Hello,

We run pallet halls for food and household goods, and we need a driverless pallet truck that fetches single pallets from the floor and sets them down on the floor elsewhere. We expect to take 300 trucks a year.

Our pallets measure 1200 x 1000 mm and are entered along the 1200 side. Each has three runners and is open to the floor between them. The two openings are 280 mm wide and 100 mm high, and start 80 mm either side of the middle. A load weighs up to 1500 kg, centred 600 mm from the truck's face. It must travel with the runners at least 90 mm clear of the floor, so that loose film doesn't drag, and be up within 5 seconds. Laden speed should be at least 1.1 m/s.

In automatic travel the truck may be 900 mm wide, 1900 mm long and 2200 mm high. It must turn within a radius of 1.6 m. An upper floor limits its own mass to 400 kg, and it is hoisted there empty by crane. Goods up to 1.6 m high stand everywhere and change daily, so it must find its way by what is above them. Floors are dry and level, with steps up to 5 mm.

It works an 8 hour shift on 24 V and charges unattended. Our docks have three sprung contacts, 100, 137 and 174 mm above the floor: minus, signal and plus. It carries our 10.4 inch touch panel (VESA 75).

A person on foot must be able to take over by hand. The hand control must bear a 500 N push, and the truck must brake when it is let go. ISO 3691-4 applies, and ISO 3691-1 for hand operation.

We understand that you have a general fabrication and machine shop, with outside foundries, forges, moulders, extruders, plastics formers, printers, coaters and electronics assemblers.

Kind regards,
Head of Intralogistics

## Design

**What fits under a pallet**

The opening decides more than the payload does. I have 100 mm of height, and need some air above the forks and some below. I settle on forks 60 deep with their tops at 90 when down: 10 under the pallet, 30 over the floor.

A counterbalanced truck would keep its wheels out of the pallet. But within 1900 mm of length only 700 is left for the body, so the counterweight must be at least 1500 x 600 / 700 = 1290 kg. The limit is 400 kg. The load therefore has to stand on wheels under itself.

Fixed legs with forks above them, as on a mast truck, would share some 70 mm of depth. Each beam would be about 35 deep, and bending strength goes roughly with depth squared: (35/60)² is a third. So the fork is the only beam, and its load rollers swing down out of it as it rises.

Each fork is a channel 180 wide, laser-cut and bent from 6 mm S355. They stand 250 either side of the middle, 80 from the centre runner but only 20 from the outer one. Tapered toes help them in. The lift is 120, so the pallet travels up to 110 clear.

**Keeping 1500 kg level**

A cylinder on the chassis pushes the fork carriage up. Two upper links and two lower arms, all 180 long, form a parallelogram that keeps the carriage upright. The lower arms are welded to a 55 mm cross shaft. Its 45 mm cranks push a rod along each fork, and the rod swings a rocker down by as much as the fork rises.

With the forks raised, the wheelbase is 1105. The rollers take 1500 x 911 / 1105 = 1237 kg of the payload, and about 70 kg of the truck. Shared by four, that is some 330 kg each; the rollers are rated 400.

The rocker has an arm of 145 and a lever of 35. At 6.4 kN per fork, the rod carries 6.4 x 145 / 35 = 26.5 kN. On the 245 mm² of an M20 thread that is 108 MPa, before bending. On a 20 x 25 bush it is 53 MPa, against 140 allowed. The rod is 28 mm S355 bar. Longer levers would ease all this, but with the forks down the rocker already ends 20 over the floor and 2 under the fork's top.

Welded frames never come out level, so each rod has a hexagon adjuster with threads of 2.5 and 1.5 pitch. One turn moves the rod 1 mm and the fork's tip about 4.

For the lift I compare a self-locking screw with hydraulics. The payload and some 130 kg of moving steel need 16.3 kN, about 18 with friction. At 33 mm/s that is 0.6 kW of work. A self-locking screw at 40% efficiency wants 1.5 kW; a bought 0.8 kW pump pack does it, and its check valve holds the load. A 40 mm bore at the 170 bar relief setting gives 21 kN. At 2.5 l/min the 118 stroke takes 3.6 s.

**One wheel that drives and steers**

Two fixed drive wheels steered by speed difference won't work here: the load rollers can't swivel, and castoring ones won't go into a 60 mm fork. So one driven wheel turns through ±90 degrees, with a sprung caster on each side. With the wheel across, the truck pivots about its load rollers. The front corner sweeps 1.32 m with the forks up and 1.41 m with them down, because the rollers then lie further back.

The bought drive unit has a 230 x 75 polyurethane wheel and a 28:1 gearbox. Rolling 1840 kg at 2% takes 361 N, or 42 N m at the wheel; the motor gives 125 rated and 325 peak. At 3000 rpm it runs 1.29 m/s.

For steering at a standstill I assume 5.2 kN on the wheel, friction of 0.7 and a mean radius of 37 mm: 135 N m. A 400 W servo, a 35:1 planetary gearbox and a 20:123 gear pair give 230 N m after losses, at 84 degrees a second. At the 460 N m peak the teeth push with 460 / 0.123 = 3.7 kN, about 4 kN with their pressure angle. The gearbox shaft bears 5.

The drive unit is rigid in the chassis and the casters give way by 12 mm, so the drive wheel keeps its load in a hollow.

**Body, eyes and hands**

Two 10 mm webs run either side of the steering bay and carry almost everything: drive plate, link pivots, tiller plate and panel. A battery stands outside each web, over its caster. That gives a frame 756 wide and 792 over the bumper. The rear hoop is 5 mm S235.

The two lithium iron phosphate modules hold 25.6 V x 180 Ah = 4.6 kWh, which allows 576 W on average over 8 hours. Laden travel without a pause takes about 580 W at 80% efficiency, before electronics. The shift therefore depends on empty runs, waits and top-ups at the dock. Three nickel-plated brass bars on a phenolic plate meet the dock's contacts.

The navigation lidar stands on two 40 mm square tubes, its window about 1870 to 1900 above the floor. The tubes also carry the touch panel and hide the cables. The lidar's roof stands on its rear wall, which shuts off 90 degrees toward the load; the other 270 stay open.

Two safety scanners sit on the front corners above a switch edge. Behind the load there is no scanner, only a photoelectric sensor in each fork tip and a camera in the carriage.

For hand control I choose a tiller. It swivels ±90 degrees and tilts 80, and a gas spring returns it upright. A cam and safety switch release the brake only between 10 and 70 degrees. With 500 N on the lowered grips the lever to the webs is about 670 mm, so 336 N m. Two 40 x 10 gussets alone would see 63 MPa. The S355 spindle, 25 mm with a 14 mm bore, bends most with the tiller upright: 500 N x 560 mm on 1383 mm³, so 202 MPa, or 64% of the 315 at which S355 yields in bar thick enough for its 82 mm disc.

A swivel eye on each shoulder and a shackle hole in the carriage plate take the crane. Each eye bears 750 kg, more than twice the truck.

**Making 300 a year**

Three hundred sets are too few for press dies on the frame, so it is laser-cut plate, bent and welded. Pivots are reamed in line after welding. The seats of slewing ring and steering gearbox are milled in one set-up, also after welding, because together they fix the gear mesh.

The shell is vacuum-formed ABS with 3 degrees of draft, which needs one raised tool. The tiller head is the exception: two halves full of ribs, screw posts and seats, moulded in PA6-GF30 with 3 mm walls.

The chassis core is welded and machined while it lies open; then tiller plate, hoop and bulkhead go on. Drive unit, fork unit, panel, tiller and head follow, with the covers last. Only the steered motor's six leads pass over the steering axis, through one eye where they can twist. Most others that cross the bay do so in a tray ahead of the motor or in clips behind it. To change a battery, deck, shell and skirt come off; bumper, scanners and panel stay.

**Against the brief**

- Pallet: met, with 20 to the outer runner and 10 over the forks, or 6 if they stop where the lower lift switch trips. A sagging deck would use that up, so the sag of loaded pallets has to be measured before release.
- 1500 kg at 600 mm: rollers, rods and cylinder hold by the sums above, if the load stands centred across the forks; forks and cross shaft are to be tested under overload.
- Runners 90 clear: met, 106 where the upper lift switch trips. Lift within 5 s: met, 3.6 s at rated pump flow.
- Laden speed: met with the scanners ahead, 1.29 m/s. Fork-first it is missed, at 0.3, until people behind the forks are protected as set out below.
- Size: met. Width 792, height 1932, length 1691 with forks up and 1726 with them down, tiller upright.
- Turning radius: met, 1.41 m at worst.
- Mass: about 340 kg by estimate, to be weighed.
- Sight over 1.6 m goods: met ahead and to the sides, with the window some 270 above them, not toward the load. Whether that view is enough to steer by is to be tried in the halls.
- 8 hour shift: to be tested on the real duty. Without top-ups its average must stay under 576 W, and needs the buyer's runs and waits to work out.
- Dock contacts, 24 V and VESA 75: met, but the bars lie 21 behind the bumper's face, and the dock's contacts must reach that far. The buyer has still to confirm this, and that the panel measures 240 x 160 as drawn. Unattended charging is to be tested at a dock.
- 5 mm steps: to be tested. I estimate 38 kN in a rod when laden rollers strike one. Starting from rest against one is missed: the 80 mm rollers need 12.8 x 0.55 = 7 kN of push, and the drive peaks at 325 / 0.115 = 2.8 kN. Tandem rollers would halve the push to 3.5 kN, still too much, so such steps need ramps, if the buyer agrees to them.
- Hand control: gussets and spindle hold 500 N by the sums above. The arm's tail presses on its stop bar with 500 x 490 / 23 = 10.7 kN, which is to be tested, as are the moulded grips and the braking.
- Crane: the eyes hold with the forks raised, 3.3 kN in all against 7.4 kN for a single eye; the 5 mm shoulders are to be tested under overload.
- ISO 3691-4 and 3691-1: to be tested, but 3691-4 is missed in fork-first travel, since no scanner covers it. In automatic travel the safety controller therefore holds the truck to 0.3 m/s fork-first; it knows speed and direction from the encoder's safe channels and the steering angle. Even a slow truck can pin someone against a wall, so before release that travel also needs either a safety-rated sensor that stops the truck for people behind the forks, laden and empty, or zones closed to people on foot. Where such a sensor can see past a loaded pallet has still to be worked out, and the zones are the buyer's to grant. The model doesn't have such a sensor.

The spot I trust least is the inner corner of the blocks that hold the cross shaft. I estimate a stress range of 220 MPa there at every lift, so it goes on the fatigue rig first, for as many lifts as the buyer expects of a truck, a number I have yet to ask for.

design.py (build123d, millimetres) builds the pieces and their assembly, and ends with product, the parts list, where each made piece names the folder of its shop programs. Its other words: bodies: what moves as one, the first standing still; joins: how the copies of a body hold; joints: a tree, each at 0 in the pose drawn; stops: copies that meet at the end of a range; loops: pins that close a linkage; couples: gears, screws, belts and cables; rolls: how it runs on the floor; springs: their two ends; cables: drawn only; order: each copy with the way it comes from, and how far; show: about six seconds of the product at work; along: threaded on before the wire is fixed; carries: the load of its use; yearly: how many are made in a year; spec: the ratings, loads, sizes and flows of such a product; drives: what moves each axis; tools: tool points with their payload; unit: two parts of one bought reducer or screw. Part 1 of 6:

FILE: design.py
"""Driverless low-lift pallet truck, 1500 kg. x runs across, y along the forks; the forks are drawn raised."""

import math
from functools import cache

from build123d import *


UP, DOWN, LEFT, RIGHT, FRONT, BACK = (0, 0, 1), (0, 0, -1), (-1, 0, 0), (1, 0, 0), (0, -1, 0), (0, 1, 0)
SIDES = (-1, 1)
ORIGIN = (0, 0, 0)


def polar(radius, degrees, centre=(0, 0)):
    return centre[0] + radius * math.cos(math.radians(degrees)), centre[1] + radius * math.sin(math.radians(degrees))


def circle_of(count, radius, first=0, centre=(0, 0)):
    return [polar(radius, first + 360 * k / count, centre) for k in range(count)]


def grid_of(a, b, centre=(0, 0)):
    return [(centre[0] + i * a, centre[1] + j * b) for i in SIDES for j in SIDES]


def both(half):
    """The corners of a symmetric outline, from those of its right half."""
    return half + [(-c[0], *c[1:]) for c in half[::-1]]


# Standard threads and screw heads
PITCH = {3: 0.5, 4: 0.7, 5: 0.8, 6: 1, 8: 1.25, 10: 1.5, 12: 1.75, 16: 2, 20: 2.5}
CLEAR = {3: 3.4, 4: 4.5, 5: 5.5, 6: 6.6, 8: 9, 10: 11, 12: 13.5}
CAP_HEAD = {3: (5.5, 2.5), 4: (7, 3), 5: (8.5, 4), 6: (10, 5), 8: (13, 6), 10: (16, 8), 12: (18, 10)}  # ISO 4762: diameter, key
BUTTON_HEAD = {3: (5.7, 2), 4: (7.6, 2.5), 5: (9.5, 3), 6: (10.5, 4), 8: (14, 5)}  # ISO 7380: diameter, key
WASHER_M6 = (6.4, 12, 1.6)  # ISO 7089
SPRING_WASHER_M6 = (6.4, 14, 1.5)  # DIN 6796, pressed flat
CLINCH_HOLE = 5.4  # for an M4 clinch nut
PIN_PLAY = 0.04
LEAD_IN = 0.6
BUSH_PRESS = 0.04
BEARING_SEAT = 46.98  # 47 N7

# Rear frame and base
BASE_Z, BASE_T, BASE_FRONT, BASE_CORNER = 48, 10, -447, 95
FRAME_X, FRAME_KNEE, FRAME_TOP_X, FRAME_TOP, FRAME_T, FRAME_BEND = 378, 425, 240, 720, 5, 40
FRAME_FRONT, FRAME_BACK = -212, -55
FRAME_SLOPE = math.atan2(FRAME_X - FRAME_TOP_X, FRAME_TOP - FRAME_KNEE)
# The empty truck is hoisted with its forks raised, by the swivel eye on each shoulder and a shackle in the carriage plate
EYE_Y, EYE_Z = -130, 665
EYE_RING_D, EYE_RING_BORE, EYE_COLLAR_D, EYE_COLLAR_H = 54, 30, 30, 12
EYE_BOLT, EYE_BOLT_L, EYE_FOOT_T, EYE_JOURNAL_D, EYE_HEAD_D, EYE_HEAD_Z, EYE_KEY, EYE_PLAY = 12, 18, 2, 16, 20, 8, 8, 0.05
EYE_PAD_L, EYE_PAD_W, EYE_PAD_T, EYE_PAD_CORNER = 100, 50, 15, 10
KEY_Y, KEY_Z = -120, 465
ISOLATOR_Y, ISOLATOR_Z, ISOLATOR_D, ISOLATOR_FLANGE_T, ISOLATOR_SCREWS = -135, 580, 58, 5, grid_of(28, 28)
ISOLATOR_DEPTH, ISOLATOR_STUDS = 44, [(0, s * 14) for s in SIDES]
INLET_Y, INLET_Z, INLET_D = -105, 375, 36
SEAM_STRIP_W, SEAM_STRIP_T, SEAM_STRIP_TOP = 18, 4, 400
WEB_X, WEB_T, WEB_BACK, WEB_SILL = 157, 10, -85, 335
WEB_IN, WEB_OUT = WEB_X - WEB_T / 2, WEB_X + WEB_T / 2
SHELF_Z, SHELF_T, SHELF_FRONT = 160, 10, -320
DRIVE_PLATE_Z, DRIVE_PLATE_T, DRIVE_PLATE_NOSE, DRIVE_PLATE_BACK, WEB_FRONT = 325, 15, -421, -150, -405
TILLER_PLATE_Z, TILLER_PLATE_T, TILLER_PLATE_FRONT = 682, 12, -446
LOOM_HOLES, LOOM_HOLE_D = [(s * 75, -290) for s in SIDES], 44
GUSSET_T, GUSSET_H, GUSSET_FRONT, GUSSET_BACK = 10, 40, -336, -140
BATTERY_STOP_T, BATTERY_STOP_H = 4, 110
BEAM_W, BEAM_H, REAMER_WAY = 50, 40, 26
# The bulkhead's opening keeps 25 clear of the sides of the linkage, and 50 of what rises toward its edge (ISO 3691-1: finger and hand)
BULKHEAD_OPENING = [(335, BASE_Z), (335, 335, 20), (192, 335, 20), (192, 640, 20), (45, 640, 10), (45, 578, 10)]

# Skirt, scanners, charging contacts and bumper
SKIRT_X, SKIRT_FRONT, SKIRT_BACK, SKIRT_CHAMFER, SKIRT_TOP, SKIRT_T, SKIRT_BEND = 358, -428, -215, 154, 207, 4, 40
SKIRT_FRONT_SCREW_Z, SKIRT_SIDE_SCREW_Y = 110, -236
SCANNER_X, SCANNER_Y, SCANNER_D, SCANNER_H, SCANNER_SCREW, SCANNER_PLUG_Z = 322, -372, 80, 108, 24, 80
HOOD_Z, HOOD_W, HOOD_T, HOOD_SCREW, HOOD_SCREW_Z = 166, 92, 4, 28, 190
CONTACT_Z, CONTACT_PITCH, CONTACT_L, CONTACT_W, CONTACT_T, CONTACT_SCREW_X = 137, 37, 222, 20, 8, 45
CONTACT_ZS = [CONTACT_Z + k * CONTACT_PITCH for k in (-1, 0, 1)]
TERMINAL_X, TERMINAL_L, TERMINAL_SIDES, RING_LUG_T, RING_LUG_REACH, RING_LUG_L = 90, 25, (1, -1, -1), 2, 15, 18  # minus, signal and plus
CONTACT_TERMINALS = [(s * TERMINAL_X, z) for s, z in zip(TERMINAL_SIDES, CONTACT_ZS)]
CONTACT_SCREWS = [(s * CONTACT_SCREW_X, z) for s in SIDES for z in CONTACT_ZS]
INSULATOR_T, INSULATOR_SCREWS = 8, grid_of(124, CONTACT_PITCH, (0, CONTACT_Z))
BUMPER_T, BUMPER_Z, BUMPER_H, BUMPER_BACK = 18, 46, 40, -150
BUMPER_FRONT_XS, BUMPER_SIDE_Y, BUMPER_LEAD = (-240, 240), -250, (FRAME_X, -165, 59)

# White shell and deck
SHELL_X, SHELL_KNEE, SHELL_TOP_X, SHELL_TOP, SHELL_BOTTOM = 366, 435, 226, 728, 210
SHELL_ROOT, SHELL_BACK, SHELL_FRONT, SHELL_WALL, SHELL_DRAFT = -205, -215, -432, 2.4, 3
SHELL_FRONT_KNEE, SHELL_FRONT_TOP = 520, (-380, 800)
SHELL_FACET, SHELL_FACET_KNEE, SHELL_FACET_TOP = 453, 450, (388, 800)
SHELL_BLEND, SHELL_EDGE = 50, 14
NOSE_X, NOSE_BOTTOM, NOSE_FRONT, NOSE_ROOT = 96, 554, -458, -370
DISH_Z, DISH_D, DISH_DEPTH = 415, 176, 4
SLOT_Z, SLOT_W, SLOT_H = 598, 76, 22
DECK_X, DECK_FRONT, DECK_Z, DECK_T, DECK_CORNER, SEAM = 163, -358, 720, 4, 27, 3
DECK_SCREW_X, DECK_SCREW_YS = 146, (-255, -315)
DECK_SCREWS = [(s * DECK_SCREW_X, y) for s in SIDES for y in DECK_SCREW_YS]
BUTTON_Y, STOP_Z, BUTTON_ZS, BUTTON_HOLE = -285, 676, (630, 586), 22.5  # 22 mm panel buttons
PEG_Z, PEG_D, STOP_PAD_D, STOP_PAD_T = 270, 6, 48, 4

# Upright, screen and sensor head
POST_X, POST_Y, POST_W, POST_WALL, POST_TOP = 95, -150, 40, 3, 1771
FOOT_T, FOOT_SCREWS = 12, both([(45, -155), (100, -103)])
SOCKET_W, SOCKET_D, SOCKET_Y, SOCKET_TOP, SOCKET_T = 270, 108, -128, 855, 2
SOCKET_H = SOCKET_TOP - FRAME_TOP - 1
SCREEN_W, SCREEN_H, SCREEN_Z, SCREEN_FRONT, SCREEN_T = 260, 227, 1408, -237, 1.5
DISPLAY_W, DISPLAY_H, DISPLAY_Z = 222, 146, 1433
SCREEN_PLATE_T, SCREEN_SCREW_Y, SCREEN_SCREW_ZS, SCREEN_CABLE_Z = 3, -193, (1335, 1481), 1370
VESA = grid_of(37.5, 37.5, (0, DISPLAY_Z))  # VESA 75, M4
LIGHT_Z, LIGHT_L, LIGHT_W, LIGHT_T, LIGHT_SCREW = 1595, 310, 38, 22, 135
HEAD_W, HEAD_D, HEAD_Y, HEAD_TOP, HEAD_T, HEAD_PLATE_T = 152, 184, -198, 1852, 2, 4
HEAD_Z = POST_TOP + HEAD_PLATE_T
HEAD_SCREW_YS, HEAD_SCREW_Z = (-232, -206), 1796
ROOF_TOP, ROOF_LIP, ROOF_SCREWS = 1932, 20, [(s * 45, 1825) for s in SIDES]
LIDAR_Y, LIDAR_D, LIDAR_H = -210, 104, 56
LIDAR_SCREWS = circle_of(3, 40, 90)
SIDE_LAMP_X, SIDE_LAMP_Y, SIDE_LAMP_TILT, LAMP_BRACKET_T = 116, -252, 28, 3
FRONT_LAMP_Y, FRONT_LAMP_DROP, FRONT_LAMP_TILT, FRONT_LAMP_SCREW = -262, 44, 40, 14
COWL_X, COWL_FRONT, COWL_KNEE, COWL_FOOT, COWL_T = 62, -226, 1690, (-152, 1530), 1.5
COWL_SLOPE = math.degrees(math.atan2(COWL_KNEE - COWL_FOOT[1], COWL_FRONT - COWL_FOOT[0]))
COWL_SCREWS = [(s * 36, -208) for s in SIDES]
HEAD_CABLE_X, HEAD_CABLE_Z, HEAD_CABLE_D, SIDE_LAMP_OFFSET, LAMP_LEAD_Z, LAMP_LEAD_D = 38, 1740, 16, 22, 1826, 9
HEAD_CABLE_WAYS = [(-HEAD_CABLE_X, POST_Y), (0, FRONT_LAMP_Y + 22), (HEAD_CABLE_X, POST_Y)]

# Steering and traction
STEER_Y, WHEEL_D, WHEEL_W, WHEEL_WELL = -285, 230, 75, 135
AXLE_Z = WHEEL_D / 2
STEER_RANGE = 90
MODULE, RING_TEETH, PINION_TEETH, BACKLASH, PLANETARY_RATIO = 2, 123, 20, 0.12, 35
PINION_ANGLE = -41
PINION_X, PINION_Y = polar(MODULE * (RING_TEETH + PINION_TEETH) / 2, PINION_ANGLE, (0, STEER_Y))
RING_Z, RING_H, RING_BORE, RING_RACE = 280, 25, 146, 196
RING_PILOT, RING_PILOT_H, RING_SEAT_D, RING_SEAT_DEPTH, PILOT_PLAY = 152, 4, 200, 0.5, 0.04
RING_SEAT_Z = DRIVE_PLATE_Z - DRIVE_PLATE_T + RING_SEAT_DEPTH
INNER_RING_SCREWS, OUTER_RING_SCREWS = circle_of(8, 86.5, 22.5), circle_of(8, 109.5, 22.5)
DOG_R, STEER_OVERRUN = 110, 4
STEER_SWITCHES = [polar(DOG_R, 90 + k * (STEER_RANGE + STEER_OVERRUN), (0, STEER_Y)) for k in (-1, 0, 1)]
SERVO_FLANGE, SERVO_SPIGOT, SERVO_SHAFT, SERVO_L = 60, 50, 14, 115  # 60 mm servo flange, 50 spigot, 14 shaft
PLANETARY_FLANGE, PLANETARY_SPIGOT, PLANETARY_SHAFT, PLANETARY_L = 80, 70, 20, 100  # 80 mm flange, 70 spigot, 20 shaft
SERVO_SCREWS, PLANETARY_SCREWS = circle_of(4, 35, 45), circle_of(4, 45, 45)
PINION_Z, PINION_H, PINION_KEY, PINION_WASHER = 272, 32, 6, (6.4, 25, 3)
HELICAL_RATIO, BEVEL_RATIO, BEVEL_X = 5.8, 4.83, 68
MOTOR_D, MOTOR_L, MOTOR_FLANGE_T, MOTOR_SCREWS = 124, 190, 12, circle_of(4, 65, 45)
BRAKE_H, BRAKE_SCREWS, BRAKE_LEAD = 42, circle_of(3, 46, 90), polar(44, 45)
ENCODER_H, ENCODER_SCREWS, SAFE_SOCKET_X = 28, circle_of(2, 30), 16
BRAKE_Z = RING_Z + MOTOR_L
ENCODER_Z = BRAKE_Z + BRAKE_H
WHEEL_BOLTS, WHEEL_FACE, WHEEL_DISC_T = circle_of(5, 36, 90), 14, 12
CASTER_X, CASTER_Y, CASTER_D, CASTER_TRAIL, CASTER_WELL, CASTER_PLATE_T = 272, -245, 75, 28, 72, 8
CASTER_SCREWS, CASTER_RISE = grid_of(40, 40), 12

# Forks and lift linkage; pivots are (y, z)
FORK_X, FORK_W, FORK_H, FORK_L, FORK_T, FORK_BEND, FORK_TOP, LIFT = 250, 180, 60, 1200, 6, 8, 210, 120
CARRIAGE_FRONT, CARRIAGE_T, CARRIAGE_TOP, RIB_FOOT, WELD_LAND, ROD_NOTCH = 6, 20, 600, 260, 8, 48
SHACKLE_HOLE_D, SHACKLE_Z = 24, CARRIAGE_TOP - 32  # for a bow shackle of 3.25 t, EN 13889: pin 19, jaw 27
HEEL_Y = CARRIAGE_FRONT + CARRIAGE_T
FORK_END = HEEL_Y + FORK_L
DOUBLER_W, DOUBLER_T, DOUBLER_Z, DOUBLER_KNEE, DOUBLER_L = 28, 10, 155, 380, 660
TOE_Y, TOE_FRONT, TOE_X, TOE_H, TOE_T, FLANGE_TAPER_L = FORK_END - 150, FORK_END - 5, 38, 38, 4, 140
ROLLER_D, ROLLER_W, ROLLER_X, ROLLER_HUB_D = 80, 54, 52, 62
LINK, LINK_R, CRANK, ARM_RISE = 180, 22, 45, 107
RAISED, LOWERED = (math.degrees(math.asin(rise / LINK)) for rise in (ARM_RISE, ARM_RISE - LIFT))
SWING = RAISED - LOWERED
SHIFT = polar(LINK, LOWERED)[0] - polar(LINK, RAISED)[0]
SHAFT_AXIS, LINK_AXIS = (CARRIAGE_FRONT - 40, 216), (CARRIAGE_FRONT - 30, 537)
ARM_PIVOT, LINK_PIVOT = polar(-LINK, RAISED, SHAFT_AXIS), polar(-LINK, RAISED, LINK_AXIS)
# With the forks down, the rockers and their lugs keep 20 off the floor; the lever's lean keeps the forks level all through the stroke
ROCKER_ARM, ROCKER_LEVER, ROCKER_LEAN, ROCKER_Z, ROCKER_BOSS_R, ROCKER_WINDOW = 145, 35, 12, 158, 18, (-185, 50)
ROLLER_AXIS = (820, ROLLER_D / 2)
ROCKER_DIP = math.degrees(math.asin((ROCKER_Z - ROLLER_AXIS[1]) / ROCKER_ARM))
ROCKER_PIVOT = polar(-ROCKER_ARM, -ROCKER_DIP, ROLLER_AXIS)
CRANK_PIN, ROCKER_PIN = polar(CRANK, -90 + SWING / 2, SHAFT_AXIS), polar(ROCKER_LEVER, 90 + ROCKER_LEAN - ROCKER_DIP, ROCKER_PIVOT)
ROD_SPAN = math.dist(CRANK_PIN, ROCKER_PIN)
ROD_D, ROD_THREAD, ROD_THREAD_L, ROD_ENGAGED, ROD_NUT, ROD_WASHER = 28, 20, 34, 26, (30, 10), (21, 30, 2)
ROD_PITCHES = (2.5, 1.5)  # both right-handed: one turn of the adjuster sets the rod by 1, and the fork's tip by 4
EYE_R, EYE_W, EYE_NECK_W, EYE_LS, EYE_NECKS, RUN_OUT, UNDERCUT = 16, 25, 24, (94, 74), (44, 44), 6, (17.7, 4)  # at the crank, at the rocker
ADJUSTER_FLATS, ADJUSTER_HEX_L, ADJUSTER_L = 30, 55, 103
ADJUSTER_START = EYE_LS[0] - ROD_ENGAGED
ROD_START = ADJUSTER_START + ADJUSTER_L - ROD_ENGAGED
PIN_D, PIN_BUSH_D, LINK_T, LUG_T, LUG_GAP, PIN_SCREW = 20, 23, 20, 10, 1, 6
LUG_OFFSET = LINK_T / 2 + LUG_GAP + LUG_T / 2
PIN_GRIP = 2 * LUG_OFFSET + LUG_T
LINK_X = WEB_X - LUG_OFFSET
CHEEK_T, CRANK_BOSS_R, ROCKER_BACK = 10, 22, 12
PIN_SCREW_L, CRANK_SCREW_ANGLE, ROCKER_SCREW_ANGLE = 12, 85, 145  # each screw lies on the side of its eye that the rod unloads, square to the plate's edge
CHEEK_OFFSET = (EYE_W + LUG_GAP + CHEEK_T) / 2
ROD_PIN_GRIP = 2 * CHEEK_OFFSET + CHEEK_T
FORK_LUG_T, FORK_LUG_HOLLOW = 12, 100
FORK_LUG_EDGE = [(-350, 14), (70, 15), (125, 4)]  # nose, hollow and toe: from the pivot, and down from the fork's ceiling
FORK_LUG_OFFSET = (ROD_PIN_GRIP + FORK_LUG_T) / 2 + LUG_GAP
ROCKER_PIN_GRIP = 2 * FORK_LUG_OFFSET + FORK_LUG_T
SHAFT_D, SHAFT_HUB_R, SHAFT_SHOULDER, SHAFT_FLOAT, JOURNAL_FILLET = 55, 37, 279, 1, 1
SHAFT_BEARING, SHAFT_SPHERE, SHAFT_SEAT = (40, 62, 28, 22), 53, 61.98  # GE 40, ISO 12240-1: bore, outside, widths of inner and outer ring; seat 62 M7
SHAFT_BEARING_X = SHAFT_SHOULDER + SHAFT_FLOAT + SHAFT_BEARING[2] / 2
SHAFT_END = 2 * SHAFT_BEARING_X - SHAFT_SHOULDER + 1
BLOCK_T, BLOCK_R, BLOCK_CORNER, BLOCK_FOOT, BLOCK_SCREW, BLOCK_LIP_D = 25, 42, 26, 52, 54, 56
BLOCK_X = SHAFT_BEARING_X + (BLOCK_T - SHAFT_BEARING[3]) / 2
DOWEL_D, DOWEL_L, DOWEL_OFFSET, DOWEL_PROUD = 10, 30, 30, 12
BEARING_6204, BEARING_6005 = (20, 28.6, 47, 14), (25, 32, 47, 12)  # bore, inner ring, outside, width
ROLLER_SEAT = 18
CYLINDER_Y, CYLINDER_FOOT, CYLINDER_TOP, CYLINDER_BORE = -112, 120, 500, 40
STROKE = CYLINDER_TOP - CYLINDER_FOOT - math.hypot(CYLINDER_TOP - LIFT - CYLINDER_FOOT, SHIFT)
# Each lift switch sees the right link's edge 1.5 ahead of its axis, and is set in its slot to trip 4 before the stroke's end
SWITCH_Y, SWITCH_GAP, SWITCH_LEAD, SWITCH_TRIP, SWITCH_SLOT, SWITCH_PLATE_T = -73, 2, 1.5, 4, 12, 4
SWITCH_REACH = WEB_OUT + SWITCH_PLATE_T - LINK_X - LINK_T / 2 - SWITCH_GAP
SWITCH_ANGLES = [math.asin((ARM_RISE - drop) / LINK) for drop in (LIFT - SWITCH_TRIP, SWITCH_TRIP)]
LIFT_SWITCHES = [(SWITCH_Y, LINK_PIVOT[1] + (SWITCH_Y - LINK_PIVOT[0]) * math.tan(angle) + s * (LINK_R / math.cos(angle) + SWITCH_LEAD)) for s, angle in zip(SIDES, SWITCH_ANGLES)]
PACK_Z, PACK_D, PACK_SCREW, PACK_FLANGE_T, PACK_FLANGE_SCREWS = 622, 94, 23, 8, grid_of(39, 39)
FILLER_X, FILLER_TILT, FILLER_WINDOW = 95, 45, (90, 80)
HEEL_SWITCH_X, HEEL_SWITCH_Z, PALLET_CAMERA_Z, CAMERA_SCREW = 205, 262, 175, 44
JUNCTION_X, JUNCTION_Z, JUNCTION_SCREW, TIP_CABLE_X, TIP_CABLE_Z = 72, 330, 42, 195, 184
GUIDE_R, GUIDE_T, GUIDE_HOLE, GUIDE_DROP = 11, 3, 14, 11  # an M8 plug passes through the grommet
GUIDES = [(TIP_CABLE_X, y) for y in range(120, 781, 220)] + [(FORK_X, y) for y in (900, 1080)]
TIP_SENSOR_Z = FORK_TOP - FORK_T - TOE_H / 2

# Tiller; places on the arm are (y, z) from its pivot
TILLER_Y, TILLER_Z, TILLER_TILT, TILLER_SWIVEL = -402, 785, 80, 90
HOUSING_D, HOUSING_FLANGE_D, HOUSING_FLANGE_T, HOUSING_BOTTOM, HOUSING_TOP = 58, 84, 10, 648, 718
HOUSING_SCREWS, SENSOR_SCREWS = circle_of(4, 36, 45), circle_of(2, 36)
TILLER_SENSOR_Z, SPINDLE_BOTTOM, SPINDLE_BORE, HUB_SCREW_Z = 622, 613, 14, 618
DISC_D, DISC_Z, DISC_TOP = 82, 722, 734
SHOULDER_D, NECK_D, NECK_Z, FRICTION_T, WAVE_WASHER = 32, 47.5, 719, 2, (48, 56, 0.5)
SWIVEL_R, SWIVEL_STOP_T = 35, 6
ARM_W, ARM_D, ARM_WALL, ARM_TAIL, ARM_TOP, ARM_NOTCH_W, ARM_NOTCH_L = 50, 40, 3, 30, 1180, 12, 56
YOKE_T, YOKE_OFFSET, TILLER_PIN_D, TILLER_BUSH_D, STOP_D = 6, 28.5, 12, 14, 14
STOP_BAR = ((ARM_D + STOP_D) / 2, (ARM_D + STOP_D) / 2 * math.tan(math.radians(TILLER_TILT / 2)))
GAS_FOOT, GAS_TOP, GAS_EYE_W, GAS_LUG_T = (-32, -30), (-32, 220), 9.6, 8
GAS_LUG_X = 5 + GAS_LUG_T / 2
CAM_X, CAM_T, CAM_LOBE, CAM_GAP = 17, 4, (13, 67), 1.5  # the switch sees the lobe 3 degrees early: the brake is in below 10 and above 70 degrees of tilt
TILT_SWITCH, TILT_SWITCH_SEAT, TILT_SWITCH_SCREWS = ((CAM_X - 4, CAM_X + 4), (-6, 34), (DISC_TOP, DISC_TOP + 10)), 6.5, [(CAM_X, y) for y in (8, 16)]
COVER_FOOT, COVER_TOP, COVER_SCREW_Y, COVER_SCREW_ZS, COVER_T = (-59, 38), (-46, 245), -11, (80, 200), 1.5
GRIP_X, GRIP_BOTTOM, GRIP_TOP, GRIP_HALF, GRIP_WALL, GRIP_DRAFT, GRIP_SEAT = 45, 1040, 1300, 36, 3, 1.2, 4
WALL_BLEND, BOSS_BLEND, RIB_BLEND, SHUT_OFF_DRAFT, BORE_DRAFT, CORE_DEPTH = 1.5, 2, 1, 4, 0.5, 40
GATE_POST, GATE_POST_D = (18, 1188), 3.5
ARM_RIB_ZS, NECK_SCREWS = (1088, 1164), [(0, 1108), (0, 1144)]
GRIP_SCREWS = both([*((33, z) for z in ARM_RIB_ZS), (140, ARM_RIB_ZS[1]), (102, 1276)])
HORN_SCREWS, HORN_SEAT = both([(167, 1207)]), 10
THUMB_Z, THUMB_END, KEY_PAD_Z, BELLY_TRAVEL = 1281, 72, 1244, 4
# A wing's sections: inner edge (x, z), outer edge (x, z), half thickness
WING = [((36, 1190), (36, 1068), 27), ((60, 1190), (68, 1084), 27), ((85, 1190), (100, 1103), 26), ((106, 1190), (126, 1119), 25), ((126, 1192), (152, 1138), 23),
        ((143, 1198), (176, 1166), 19), ((151, 1210), (183, 1205), 16), ((143, 1228), (169, 1245), 15), ((122, 1248), (137, 1274), 15), ((97, 1261), (104, 1290), 15), ((68, 1266), (68, 1296), 15)]

# Batteries and electrical panel
BATTERY_X, BATTERY_Y, BATTERY_W, BATTERY_D, BATTERY_H = 251, -193, 170, 198, 232
BATTERY_SCREW, BATTERY_SCREW_Y, BATTERY_POLE, BATTERY_POLE_Z = 44, -307, 18, 360
PANEL_T, PANEL_SCREW_ZS = 4, (545, 610)
PANEL_FRONT = FRAME_FRONT - PANEL_T
# Each device: middle x, z, width, height, depth
DEVICES = {"traction driver": (-222, 473, 146, 110, 46), "computer": (222, 473, 146, 110, 52), "steering driver": (118, 480, 44, 130, 52), "converter": (121, 608, 52, 100, 36),
           "safety controller": (205, 582, 66, 84, 46), "main contactor": (-205, 582, 66, 84, 46), "pump contactor": (-121, 608, 52, 100, 42), "fuse": (-118, 480, 56, 130, 30)}
# Those on the drive plate: middle x, y, width, length, height
PLATE_DEVICES = {"charge contactor": (-122, -360, 52, 100, 42)}
DEVICE_FLANGE = 4
PANEL_HOLES, PANEL_HOLE_D = [(s * 195, 644) for s in SIDES], 22
SOUNDER_X, SOUNDER_Z = 262, 549
BOARD_W, BOARD_H, BOARD_T, BOARD_Z, STANDOFF_L = 140, 80, 1.6, 615, 10
BOARD_HOLES = grid_of(BOARD_W / 2 - 5, BOARD_H / 2 - 5)
BOARD_ROWS = (("left fork", "charge coil", "charge signal", "traction bus", "valve", "computer bus", "low switch", "high switch", "right fork"),
              ("left buttons", "pump coil", "left bar", "left lamp", "front lamp", "right lamp", "right bar", "right buttons", "supply"))
BOARD_PLUGS = {name: (13 * (k - 4), side * 33) for side, row in zip(SIDES, BOARD_ROWS) for k, name in enumerate(row)} | {"lift enable": (-39, 0)}

# The fixed leads cross the bay in a tray ahead of the steered motor, or in clips behind it; only the motor's own pass the eye over its axis
TRAY_X, TRAY_FRONT, TRAY_BACK, TRAY_Z, TRAY_H, TRAY_T, HANGER_W = 96, -414, -376, 546, 28, 2, 42
TRAY_SCREWS = [(s * (TRAY_X - HANGER_W / 2), TRAY_BACK + 16) for s in SIDES]
TRAY_EYE_Z, TRAY_EYE_D, TRAY_TONGUE_W = 590, 44, 64
CLIP_BORE, CLIP_D, CLIP_W, CLIP_REACH, CLIP_TAB_T = 21, 27, 12, 21, 1.6
CLIPS = [(56, -192, 0), (128, -246, -60)]  # x, y and the leads' heading, on the right side

# The load
PALLET_W, PALLET_L, PALLET_Y, PALLET_DECK, PALLET_OPENING = 1000, 1200, HEEL_Y + 3, 70, 100
PALLET_CLEAR = PALLET_OPENING - FORK_TOP + LIFT  # over the lowered forks
CARTON, CARTON_COUNT = (470, 394, 264), (2, 3, 4)


# ---------------------------------------------------------------- Sketch and feature tools

def plane_x(x=0):
    """Sketches in (y, z); extrudes toward +x."""
    return Plane.YZ.offset(x)


def plane_y(y=0):
    """Sketches in (x, z); extrudes toward -y."""
    return Plane.XZ.offset(-y)


def plane_z(z=0):
    return Plane.XY.offset(z)


def at(point, way=UP, x=None):
    """The place of a piece whose own z axis points along way."""
    return Plane(point, x_dir=x, z_dir=way).location


def outline(corners, inset=0):
    """A face from corners (u, v) or (u, v, radius)."""
    face = Face(Wire.make_polygon([c[:2] for c in corners]))
    for c in corners:
        if len(c) > 2:
            face = face.fillet_2d(c[2], [min(face.vertices(), key=lambda v: math.dist((v.X, v.Y), c[:2]))])
    if inset:
        face = Face(face.outer_wire().offset_2d(-inset, kind=Kind.INTERSECTION))
    return face if face.normal_at().Z > 0 else -face


def lever(bosses):
    """The taut outline round bosses (u, v, radius), listed anticlockwise; radius 0 is a sharp corner."""
    pairs = list(zip(bosses, bosses[1:] + bosses[:1]))
    angles = [math.degrees(math.atan2(b[1] - a[1], b[0] - a[0]) - math.acos((a[2] - b[2]) / math.dist(a[:2], b[:2]))) for a, b in pairs]
    edges = []
    for (a, b), before, angle in zip(pairs, angles[-1:] + angles, angles):
        if a[2]:
            edges.append(Edge.make_three_point_arc(*(polar(a[2], before + (angle - before) % 360 * k / 2, a) for k in range(3))))
        edges.append(Edge.make_line(polar(a[2], angle, a), polar(b[2], angle, b)))
    return Face(Wire(edges))


def strip(path, thickness, radius):
    """The section of a bent sheet that lies to the left of path."""
    ways = [(Vector(b) - Vector(a)).normalized() for a, b in zip(path, path[1:])]
    near, far = [], []
    for point, a, b in zip(path, ways[:1] + ways, ways + ways[-1:]):
        shift = Vector(-a.Y - b.Y, a.X + b.X) * (thickness / (1 + a.dot(b)))
        turn = a.cross(b).Z
        radii = [(), ()] if abs(turn) < 1e-6 else [(radius + thickness,), (radius,)][:: 1 if turn > 0 else -1]
        near.append((*point, *radii[0]))
        far.append((point[0] + shift.X, point[1] + shift.Y, *radii[1]))
    return outline(near + far[::-1])


def gear(teeth, turn=0):
    """An involute spur gear's outline, 20 degrees, with a tooth at the angle turn."""
    pitch = MODULE * teeth / 2
    base, tip, root = pitch * math.cos(math.radians(20)), pitch + MODULE, pitch - 1.25 * MODULE
    involute = lambda r: math.sqrt(max(r * r / (base * base) - 1, 0)) - math.acos(min(base / r, 1))
    half = lambda r: math.degrees((math.pi * MODULE - BACKLASH) / (4 * pitch) + involute(pitch) - involute(r))
    flank, edges = [max(base, root), pitch, tip], []
    for k in range(teeth):
        middle = turn + 360 * k / teeth
        for s in SIDES:
            edges.append(Edge.make_three_point_arc(*(polar(r, middle + s * half(r)) for r in flank)))
            if base > root:
                edges.append(Edge.make_line(polar(root, middle + s * half(root)), polar(base, middle + s * half(root))))
        edges.append(Edge.make_line(*(polar(tip, middle + s * half(tip)) for s in SIDES)))
        edges.append(Edge.make_line(polar(root, middle + half(root)), polar(root, middle + 360 / teeth - half(root))))
    face = Face(Wire(edges))
    return face if face.normal_at().Z > 0 else -face


def on_x(x, spots):
    return [(x, y, z) for y, z in spots]


def on_y(y, spots):
    return [(x, y, z) for x, z in spots]


def on_z(z, spots):
    return [(x, y, z) for x, y in spots]


def block(xs, ys, zs, mode=Mode.ADD):
    with Locations((sum(xs) / 2, sum(ys) / 2, sum(zs) / 2)):
        Box(abs(xs[1] - xs[0]), abs(ys[1] - ys[0]), abs(zs[1] - zs[0]), mode=mode)


def boss(points, way, diameter, length, mode=Mode.ADD):
    with Locations(*(at(p, way) for p in points)):
        Cylinder(diameter / 2, length, align=(Align.CENTER, Align.CENTER, Align.MIN), mode=mode)


def hole(points, way, diameter, depth):
    boss(points, way, diameter, depth, Mode.SUBTRACT)


def turned(profile, place=Location(), mode=Mode.ADD):
    """Revolves corners (radius, z) about the z axis of place."""
    add(place * Solid.revolve(Plane.XZ * outline(profile), 360, Axis.Z), mode=mode)


def spool(half):
    """A profile for turned() that is symmetric about z = 0, from the corners (z, radius) of one half."""
    return [(c[1], c[0], *c[2:]) for c in both(half)]


def tapped(points, way, size, depth, pitch=None):
    """Blind tapped holes, drilled three pitches deeper than the thread."""
    pitch = pitch or PITCH[size]
    core, floor = (size - pitch) / 2, depth + 3 * pitch
    for p in points:
        turned([(0, 0), (size / 2, 0), (size / 2, depth), (core, depth), (core, floor), (0, floor + 0.6 * core)], at(p, way), Mode.SUBTRACT)


def dowel_hole(place, diameter, depth):
    """A blind reamed hole, with the drill's point under it."""
    r, drill = diameter / 2, diameter / 2 - 0.1
    turned([(0, 0), (r, 0), (r, depth), (drill, depth), (drill, depth + 0.5), (0, depth + 0.5 + 0.6 * drill)], place, Mode.SUBTRACT)


def countersunk(points, way, size, depth):
    """Through holes for ISO 10642 screws."""
    head, shank = 1.12 * size, CLEAR[size] / 2
    for p in points:
        turned([(0, 0), (head, 0), (shank, head - shank), (shank, depth), (0, depth)], at(p, way), Mode.SUBTRACT)


def circles(spots, diameter):
    """Holes in the open sketch."""
    with Locations(*spots):
        Circle(diameter / 2, mode=Mode.SUBTRACT)


def lead_in(part, *diameters, top_only=False):
    """Chamfers the mouths of the reamed or bored holes of these sizes."""
    mouths = part.edges().filter_by(GeomType.CIRCLE).filter_by(lambda e: e.is_closed and round(2 * e.radius, 2) in diameters)
    chamfer(mouths.group_by(Axis.Z)[-1] if top_only else mouths, LEAD_IN)


def creases(part):
    """The edges at which two faces meet at an angle."""
    faces = {}
    for face in part.faces():
        for edge in face.edges():
            faces.setdefault(edge, []).append(face)
    return [e for e, pair in faces.items() if len(pair) == 2 and pair[0].normal_at(e @ 0.5).dot(pair[1].normal_at(e @ 0.5)) < 0.999]


def tray(width, depth, height, t, walls=4):
    """A box folded from one sheet, open toward +z, bent at a radius of one thickness, with relieved corners. With three walls it is open toward +y too."""
    x, y, bend = width / 2, depth / 2, 2 * t
    end = y - bend if walls == 4 else y
    with BuildPart() as box:
        with BuildSketch(plane_y(end)):
            add(strip([(-x, height), (-x, 0), (x, 0), (x, height)], t, t))
        extrude(amount=end + y - bend)
        with BuildSketch(plane_x()):
            add(strip([(-y, height), (-y, 0), (y, 0), (y, height)][:walls], t, t))
        extrude(amount=x - bend, both=True)
        for s in SIDES:
            block((s * (x - t), s * x), (-y, y), (bend + t, height))
        for s in SIDES[:walls - 2]:
            block((t + 0.3 - x, x - t - 0.3), (s * (y - t), s * y), (bend + t, height))
    return box.part


def on_frame_slope(side, y, z):
    """A place on the rear frame's sloping shoulder, z outward."""
    x = FRAME_X - (z - FRAME_KNEE) * math.tan(FRAME_SLOPE)
    return at((side * x, y, z), (side * math.cos(FRAME_SLOPE), 0, math.sin(FRAME_SLOPE)), BACK)


def on_shell_slope(side, z):
    """A place on the shell's drafted shoulder, z outward."""
    slope, lean = math.atan2(SHELL_X - SHELL_TOP_X, SHELL_TOP - SHELL_KNEE), math.radians(SHELL_DRAFT)
    x = SHELL_X - (z - SHELL_KNEE) * math.tan(slope) - (SHELL_ROOT - BUTTON_Y) * math.tan(lean) / math.cos(slope)
    return at((side * x, BUTTON_Y, z), (side * math.cos(slope) * math.cos(lean), -math.sin(lean), math.sin(slope) * math.cos(lean)))


def on_corner(side, z, out=0):
    """A place on the skirt's corner facet behind a scanner: x along the facet, y outward."""
    gap = (SCANNER_X - SCANNER_Y - SKIRT_X + SKIRT_FRONT + SKIRT_CHAMFER) / math.sqrt(2)
    return Pos(side * SCANNER_X, SCANNER_Y, z) * Rot(Z=180 + side * 45) * Pos(0, out - gap)


SCANNER_GAP = math.dist(tuple(on_corner(1, 0).position)[:2], (SCANNER_X, SCANNER_Y))


def spot(place, point=ORIGIN):
    """Where a point of a placed piece lies."""
    return tuple((place * Pos(point)).position)


def heading(place, way=UP):
    """Where a direction of a placed piece points."""
    return tuple(round(v, 12) for v in (place * Pos(way)).position - place.position)


# ---------------------------------------------------------------- Chassis weldment

FRAME_PATH = both([(FRAME_X, BASE_Z), (FRAME_X, FRAME_KNEE), (FRAME_TOP_X, FRAME_TOP)])
SKIRT_PATH = both([(SKIRT_X, SKIRT_BACK), (SKIRT_X, SKIRT_FRONT + SKIRT_CHAMFER), (SKIRT_X - SKIRT_CHAMFER, SKIRT_FRONT)])[::-1]
SKIRT_IN_X, SKIRT_IN_Y = SKIRT_X - SKIRT_T, SKIRT_FRONT + SKIRT_T
ISOLATOR = on_frame_slope(-1, ISOLATOR_Y, ISOLATOR_Z)
CABLE_CLIPS = [Pos(s * x, y, DRIVE_PLATE_Z) * Rot(Z=s * angle + 180 * (k > 0)) for s in SIDES for k, (x, y, angle) in enumerate(CLIPS)]
SCANNER_PLACES = [on_corner(s, BASE_Z, SCANNER_GAP) for s in SIDES]
SCANNER_SCREWS = [spot(place, (k * SCANNER_SCREW, 0, -BASE_T)) for place in SCANNER_PLACES for k in SIDES]
BUMPER_SCREWS = [at((x, BASE_FRONT, BASE_Z - BASE_T / 2), FRONT) for x in BUMPER_FRONT_XS] + [at((s * FRAME_X, BUMPER_SIDE_Y, BASE_Z - BASE_T / 2), (s, 0, 0)) for s in SIDES]


@cache
def make_base_plate():
    with BuildPart() as plate:
        with BuildSketch(plane_z(BASE_Z - BASE_T)):
            add(outline(both([(FRAME_X, FRAME_BACK), (FRAME_X, BASE_FRONT, BASE_CORNER)])))
            circles([(0, STEER_Y)], 2 * WHEEL_WELL)
            circles([(s * CASTER_X, CASTER_Y) for s in SIDES], 2 * CASTER_WELL)
        extrude(amount=BASE_T)
        hole(SCANNER_SCREWS, UP, CLEAR[5], BASE_T)
        for place in BUMPER_SCREWS:
            tapped([spot(place)], heading(place, DOWN), 5, 12)
    return plate.part


@cache
def make_frame_hoop():
    with BuildPart() as hoop:
        with BuildSketch(plane_y(FRAME_BACK)):
            add(strip(FRAME_PATH, FRAME_T, FRAME_BEND))
        extrude(amount=FRAME_BACK - FRAME_FRONT)
        hole(on_z(FRAME_TOP, FOOT_SCREWS), DOWN, CLEAR[10], FRAME_T)
        hole([(s * POST_X, POST_Y, FRAME_TOP) for s in SIDES], DOWN, 30, FRAME_T)  # cable ways into the posts
        hole([(-FRAME_X, INLET_Y, INLET_Z)], RIGHT, INLET_D + 0.5, FRAME_T)
        hole([BUMPER_LEAD], LEFT, 8, FRAME_T)
        for place, diameter in [(on_frame_slope(s, EYE_Y, EYE_Z), CLEAR[12]) for s in SIDES] + [(on_frame_slope(-1, KEY_Y, KEY_Z), BUTTON_HOLE)]:
            hole([spot(place, (0, 0, 1))], heading(place, DOWN), diameter, FRAME_T + 2)
        for spots, diameter in (([(0, 0)], ISOLATOR_D + 1), (ISOLATOR_SCREWS, 5)):
            hole([spot(ISOLATOR, (*p, 1)) for p in spots], heading(ISOLATOR, DOWN), diameter, FRAME_T + 2)
    return hoop.part


@cache
def make_eye_pad():
    """Welded all round inside the hoop's shoulder, then tapped through the hoop's hole for the lifting eye."""
    with BuildPart() as pad:
        with BuildSketch():
            RectangleRounded(EYE_PAD_L, EYE_PAD_W, EYE_PAD_CORNER)
            circles([(0, 0)], EYE_BOLT)
        extrude(amount=EYE_PAD_T)
    return pad.part


@cache
def make_bulkhead():
    with BuildPart() as plate:
        with BuildSketch(plane_y(FRAME_BACK)):
            add(outline([(*p, FRAME_BEND + FRAME_T) if p[1] > BASE_Z else (p[0], 0) for p in FRAME_PATH], FRAME_T))
            add(outline(both([(FRAME_X, 0), (FRAME_X, BASE_Z), *BULKHEAD_OPENING])), mode=Mode.SUBTRACT)
            with Locations((FILLER_X, PACK_Z + FILLER_WINDOW[1] / 2)):  # the oil is checked and filled through here
                RectangleRounded(*FILLER_WINDOW, 12, mode=Mode.SUBTRACT)
            circles([(0, PACK_Z + s * PACK_SCREW) for s in SIDES], CLEAR[10])
        extrude(amount=FRAME_T)
    return plate.part


@cache
def make_web():
    top = FRAME_TOP - FRAME_T
    with BuildPart() as web:
        with BuildSketch(plane_x()):
            add(outline([(SKIRT_IN_Y, BASE_Z), (WEB_BACK, BASE_Z), (WEB_BACK, top), (FRAME_FRONT, top), (FRAME_FRONT, WEB_SILL, 20),
                         (WEB_FRONT, WEB_SILL, 5), (WEB_FRONT, 225), (SKIRT_IN_Y, 200)]))
            circles([ARM_PIVOT, LINK_PIVOT], PIN_D)
            circles([(CYLINDER_Y, CYLINDER_FOOT)], REAMER_WAY)  # lets the reamer through to the cylinder's lugs
            circles([(FRAME_FRONT, z) for x, z in DEVICE_SCREWS if WEB_IN < x < WEB_OUT], 10)  # room for the tips of the devices' screws
            with Locations((-310, 235), (-150, 570)):
                RectangleRounded(70, 80, 20, mode=Mode.SUBTRACT)  # cable windows
        extrude(amount=WEB_T / 2, both=True)
        lead_in(web, PIN_D)
        tapped([(0, SKIRT_IN_Y, SKIRT_FRONT_SCREW_Z)], BACK, 6, 14)
        tapped([(0, FRAME_FRONT, z) for z in PANEL_SCREW_ZS], BACK, 6, 14)
        dowel_hole(at((0, WEB_FRONT, PEG_Z), BACK), PEG_D, 14)
    return web.part


@cache
def make_battery_shelf():
    facet, step = SKIRT_X - SKIRT_FRONT - SKIRT_CHAMFER - 10, FRAME_FRONT + SEAM_STRIP_T + 4
    with BuildPart() as shelf:
        with BuildSketch():
            add(outline([(WEB_OUT, SHELF_FRONT), (facet + SHELF_FRONT, SHELF_FRONT, 10), (SKIRT_IN_X, SKIRT_IN_X - facet, 40), (SKIRT_IN_X, step, 3),
                         (FRAME_X - FRAME_T, step), (FRAME_X - FRAME_T, WEB_BACK), (WEB_OUT, WEB_BACK)]))
            circles([(CASTER_X + x, CASTER_Y + y) for x, y in CASTER_SCREWS], 8)
            circles([(BATTERY_X + s * BATTERY_SCREW, BATTERY_SCREW_Y) for s in SIDES], 8)
        extrude(amount=SHELF_T / 2, both=True)
        tapped([(SKIRT_IN_X, SKIRT_SIDE_SCREW_Y, 0)], LEFT, 6, 14)
    return shelf.part


@cache
def make_battery_stop():
    """Stands on the shelf's back edge: the battery slides up to it, and the shaft block stays 13 behind it."""
    with BuildPart() as stop:
        with BuildSketch(plane_y()):
            add(outline([(WEB_OUT, SHELF_Z), (BATTERY_X + BATTERY_W / 2, SHELF_Z), (BATTERY_X + BATTERY_W / 2, SHELF_Z + BATTERY_STOP_H, 20), (WEB_OUT, SHELF_Z + BATTERY_STOP_H)]))
        extrude(amount=BATTERY_STOP_T / 2, both=True)
    return stop.part


@cache
def make_seam_strip():
    """Closes the step from the frame's front edge in to the skirt and the shell."""
    with BuildPart() as seam:
        with BuildSketch():
            Rectangle(SEAM_STRIP_W, SEAM_STRIP_TOP - BASE_Z, align=(Align.CENTER, Align.MIN))
        extrude(amount=SEAM_STRIP_T)
    return seam.part


@cache
def make_switch_plate():
    """Laps the right web, and holds the lift switches beside the link."""
    (_, low), (_, high), back = *LIFT_SWITCHES, FRAME_BACK - FRAME_T
    with BuildPart() as plate:
        with BuildSketch(plane_x(WEB_OUT)):
            add(outline([(WEB_BACK - 16, low), (WEB_BACK, low - 20, 5), (back, low - 20, 5), (back, high + 20, 5), (WEB_BACK, high + 20, 5), (WEB_BACK - 16, high)]))
            with Locations(*LIFT_SWITCHES):
                SlotCenterToCenter(SWITCH_SLOT, 12.4, rotation=90, mode=Mode.SUBTRACT)
        extrude(amount=SWITCH_PLATE_T)
    return plate.part


def drive_plate_blank():
    with BuildPart() as plate:
        with BuildSketch(plane_z(DRIVE_PLATE_Z - DRIVE_PLATE_T)):
            add(outline(both([(WEB_IN, DRIVE_PLATE_NOSE, 6), (WEB_IN, DRIVE_PLATE_BACK)])))
            circles([(0, STEER_Y)], RING_PILOT)
            circles([(x, STEER_Y + y) for x, y in INNER_RING_SCREWS], CLEAR[8])
            circles(STEER_SWITCHES, 12)
            circles([(PINION_X, PINION_Y)], PLANETARY_SPIGOT)
            circles([(PINION_X + x, PINION_Y + y) for x, y in PLANETARY_SCREWS], 6)
        extrude(amount=DRIVE_PLATE_T)
        lead_in(plate, PLANETARY_SPIGOT, top_only=True)
        tapped([spot(DEVICE_PLACES[name], (*p, 0)) for name in PLATE_DEVICES for p in device_screws(name)], DOWN, 4, 8)
        tapped([spot(clip, (0, CLIP_REACH, 0)) for clip in CABLE_CLIPS], DOWN, 5, 10)
    return plate.part

@cache
def make_drive_plate():
    """The slewing ring's pilot and seat and the gearbox's seat are cut in one set-up after welding; they fix the steering gears' mesh."""
    with BuildPart() as plate:
        add(drive_plate_blank())
        hole([(0, STEER_Y, RING_SEAT_Z)], DOWN, RING_SEAT_D, RING_SEAT_DEPTH)
    return plate.part


@cache
def make_tiller_plate():
    with BuildPart() as plate:
        with BuildSketch(plane_z(TILLER_PLATE_Z - TILLER_PLATE_T)):
            add(outline(both([(WEB_IN, -175), (WEB_IN, SHELL_BACK - 10, 8), (185, SHELL_BACK - 10, 8), (185, GUSSET_FRONT - 4, 10), (62, -390, 10), (62, TILLER_PLATE_FRONT, 8)])))
            circles([(0, TILLER_Y)], HOUSING_D + 0.4)
            circles([(x, TILLER_Y + y) for x, y in HOUSING_SCREWS], 5)
            circles(DECK_SCREWS, 6)
            circles(LOOM_HOLES, LOOM_HOLE_D)
            circles(TRAY_SCREWS, CLEAR[4])
        extrude(amount=TILLER_PLATE_T)
        tapped([(s * CAMERA_SCREW, TILLER_PLATE_FRONT, TILLER_PLATE_Z - TILLER_PLATE_T / 2) for s in SIDES], BACK, 5, 12)
    return plate.part


@cache
def make_tiller_gusset():
    """Laps the web's outer face, and runs forward under the tiller plate."""
    top = TILLER_PLATE_Z - TILLER_PLATE_T
    with BuildPart() as gusset:
        with BuildSketch(plane_x()):
            add(outline([(GUSSET_FRONT, top), (GUSSET_FRONT, top - 14, 5), (FRAME_FRONT - 30, top - GUSSET_H, 40), (GUSSET_BACK, top - GUSSET_H, 8), (GUSSET_BACK, top + 30, 8),
                         (FRAME_FRONT + 8, top + 30, 8), (FRAME_FRONT - 4, top, 8)]))
        extrude(amount=GUSSET_T / 2, both=True)
    return gusset.part


def pivot_lug(bosses, pivot, thickness=LUG_T, bore=PIN_D):
    """A flat lug across x, with one reamed or tapped pivot."""
    with BuildPart() as lug:
        with BuildSketch(plane_x()):
            add(lever(bosses))
            circles([pivot], bore)
        extrude(amount=thickness / 2, both=True)
        if bore == PIN_D:
            lead_in(lug, bore)
    return lug.part


@cache
def make_arm_lug():
    return pivot_lug([(ARM_PIVOT[0] - 22, BASE_Z, 0), (CYLINDER_Y + BEAM_W / 2 + 8, BASE_Z, 0), (CYLINDER_Y + BEAM_W / 2 + 8, BASE_Z + BEAM_H + 8, 0), (*ARM_PIVOT, 24)], ARM_PIVOT)


@cache
def make_link_lug():
    return pivot_lug([(LINK_PIVOT[0] - 32, DRIVE_PLATE_Z, 0), (DRIVE_PLATE_BACK - 8, DRIVE_PLATE_Z, 0), (*LINK_PIVOT, 22)], LINK_PIVOT)


@cache
def make_cylinder_beam():
    with BuildPart() as beam:
        Box(2 * (LINK_X - LUG_OFFSET) - LUG_T, BEAM_W, BEAM_H)
    return beam.part


@cache
def make_cylinder_lug():
    top = BASE_Z + BEAM_H
    return pivot_lug([(CYLINDER_Y - 24, top, 0), (CYLINDER_Y + 24, top, 0), (CYLINDER_Y, CYLINDER_FOOT, 21)], (CYLINDER_Y, CYLINDER_FOOT))


# ---------------------------------------------------------------- Skirt, shell and deck

@cache
def make_skirt():
    with BuildPart() as skirt:
        with BuildSketch(plane_z(BASE_Z)):
            add(strip(SKIRT_PATH, SKIRT_T, SKIRT_BEND))
        extrude(amount=SKIRT_TOP - BASE_Z)
        hole([(s * WEB_X, SKIRT_FRONT, SKIRT_FRONT_SCREW_Z) for s in SIDES], BACK, CLEAR[6], SKIRT_T)
        hole(on_y(SKIRT_FRONT, INSULATOR_SCREWS), BACK, 4, SKIRT_T)
        hole(on_y(SKIRT_FRONT, CONTACT_SCREWS + CONTACT_TERMINALS), BACK, 24, SKIRT_T)  # room round the live screws and terminals
        for s in SIDES:
            inward = heading(on_corner(s, 0), FRONT)
            hole([(s * SKIRT_X, SKIRT_SIDE_SCREW_Y, SHELF_Z - SHELF_T / 2)], (-s, 0, 0), CLEAR[6], SKIRT_T)
            hole([spot(on_corner(s, HOOD_SCREW_Z, 1), (k * HOOD_SCREW, 0, 0)) for k in SIDES], inward, 4, SKIRT_T + 2)
            with BuildSketch(Plane(spot(on_corner(s, BASE_Z, 1)), x_dir=UP, z_dir=inward)):  # open below, so that the skirt lifts off past the scanner's plug
                SlotCenterToCenter(2 * (SCANNER_PLUG_Z - BASE_Z), 22)
            extrude(amount=SKIRT_T + 2, mode=Mode.SUBTRACT)
    return skirt.part


@cache
def make_scanner_hood():
    with BuildPart() as hood:
        with BuildSketch(plane_x()):
            add(strip([(0, SKIRT_TOP - 4 - HOOD_Z), (0, 0), (SCANNER_GAP + HOOD_W / 2, 0)], HOOD_T, HOOD_T))
        extrude(amount=HOOD_W / 2, both=True)
        fillet(hood.edges().filter_by(Axis.Z).group_by(Axis.Y)[-1], HOOD_W / 2 - 4)
        hole([(s * HOOD_SCREW, 0, HOOD_SCREW_Z - HOOD_Z) for s in SIDES], BACK, CLEAR[4], HOOD_T)
    return hood.part


@cache
def make_contact_insulator():
    with BuildPart() as plate:
        with BuildSketch():
            RectangleRounded(272, 110, 8)
            circles([(x, z - CONTACT_Z) for x, z in INSULATOR_SCREWS], CLEAR[4])
            circles([(x, z - CONTACT_Z) for x, z in CONTACT_SCREWS], CLEAR[6])
            circles([(x, z - CONTACT_Z) for x, z in CONTACT_TERMINALS], 13)
        extrude(amount=INSULATOR_T)
    return plate.part


@cache
def make_contact_bar():
    with BuildPart() as bar:
        block((-CONTACT_L / 2, CONTACT_L / 2), (-CONTACT_W / 2, CONTACT_W / 2), (0, CONTACT_T))
        hole([(x, 0, 0) for x in (-CONTACT_SCREW_X, CONTACT_SCREW_X, TERMINAL_X)], UP, 6, CONTACT_T)
    return bar.part


@cache
def shell_body(inset):
    """The shell's skin, or with an inset of one wall the former that it is drawn over. It runs on past the trimmed rims."""
    shoulders = outline(both([(SHELL_X, SHELL_BOTTOM - 30), (SHELL_X, SHELL_KNEE, 160), (SHELL_TOP_X, SHELL_TOP)]), inset)
    envelope = plane_y(SHELL_ROOT) * Solid.extrude_taper(shoulders, (0, 0, 300), SHELL_DRAFT)
    nose = plane_y(NOSE_ROOT) * Solid.extrude_taper(outline(both([(NOSE_X, NOSE_BOTTOM, 34), (NOSE_X, SHELL_TOP + 60)]), inset), (0, 0, NOSE_ROOT - NOSE_FRONT - inset), SHELL_DRAFT)
    nose = nose.fillet(16 - inset, [e for e in nose.faces().sort_by(Axis.Y)[0].edges() if (e @ 0.5).Z < SHELL_TOP])
    with BuildPart() as body:
        add(envelope)
        with BuildSketch(plane_x()):  # the front leans back above its knee
            add(outline([(0, 100), (SHELL_FRONT, 100), (SHELL_FRONT, SHELL_FRONT_KNEE, 300), SHELL_FRONT_TOP, (0, SHELL_FRONT_TOP[1])], inset))
        extrude(amount=500, both=True, mode=Mode.INTERSECT)
        for s in SIDES:  # corner facets
            with BuildSketch(Plane(ORIGIN, x_dir=(s, -1, 0), z_dir=(-1, -s, 0))):
                add(outline([(-400, 100), (SHELL_FACET, 100), (SHELL_FACET, SHELL_FACET_KNEE, 400), SHELL_FACET_TOP, (-400, SHELL_FACET_TOP[1])], inset))
            extrude(amount=900, both=True, mode=Mode.INTERSECT)
        fillet([e for e in creases(body.part) if (e @ 0.5).Y < SHELL_BACK - 35 and abs((e % 0.5).Z) > 0.5], SHELL_BLEND - inset)
        add(nose & envelope)
        fillet([e for e in creases(body.part) if NOSE_BOTTOM - 10 < (e @ 0.5).Z < SHELL_TOP - 25 and abs((e @ 0.5).X) < NOSE_X and (e @ 0.5).Y < NOSE_ROOT], 8 + inset)
        fillet([e for e in creases(body.part) if (e @ 0.5).Z > SHELL_TOP - 25 and (e @ 0.5).Y < SHELL_BACK], SHELL_EDGE - inset)
        rim = DISH_D / 2 + inset / 6
        turned([(0, DISH_DEPTH), (rim - 3 * DISH_DEPTH, DISH_DEPTH), (rim + 3, -1), (0, -1)], at((0, SHELL_FRONT + inset, DISH_Z), BACK), Mode.SUBTRACT)
    return body.part


DECK_OPENING = both([(DECK_X + SEAM, SHELL_ROOT + 10), (DECK_X + SEAM, DECK_FRONT - SEAM, DECK_CORNER + SEAM), (DISC_D / 2 + 2, DECK_FRONT - SEAM, 8),
                     (DISC_D / 2 + 2, TILLER_Y - HOUSING_D / 2 - SEAM, 28)])
BUTTON_PLACES = [on_shell_slope(s, z) for s in SIDES for z in BUTTON_ZS]
STOP_PLACES = [on_shell_slope(s, STOP_Z) for s in SIDES]
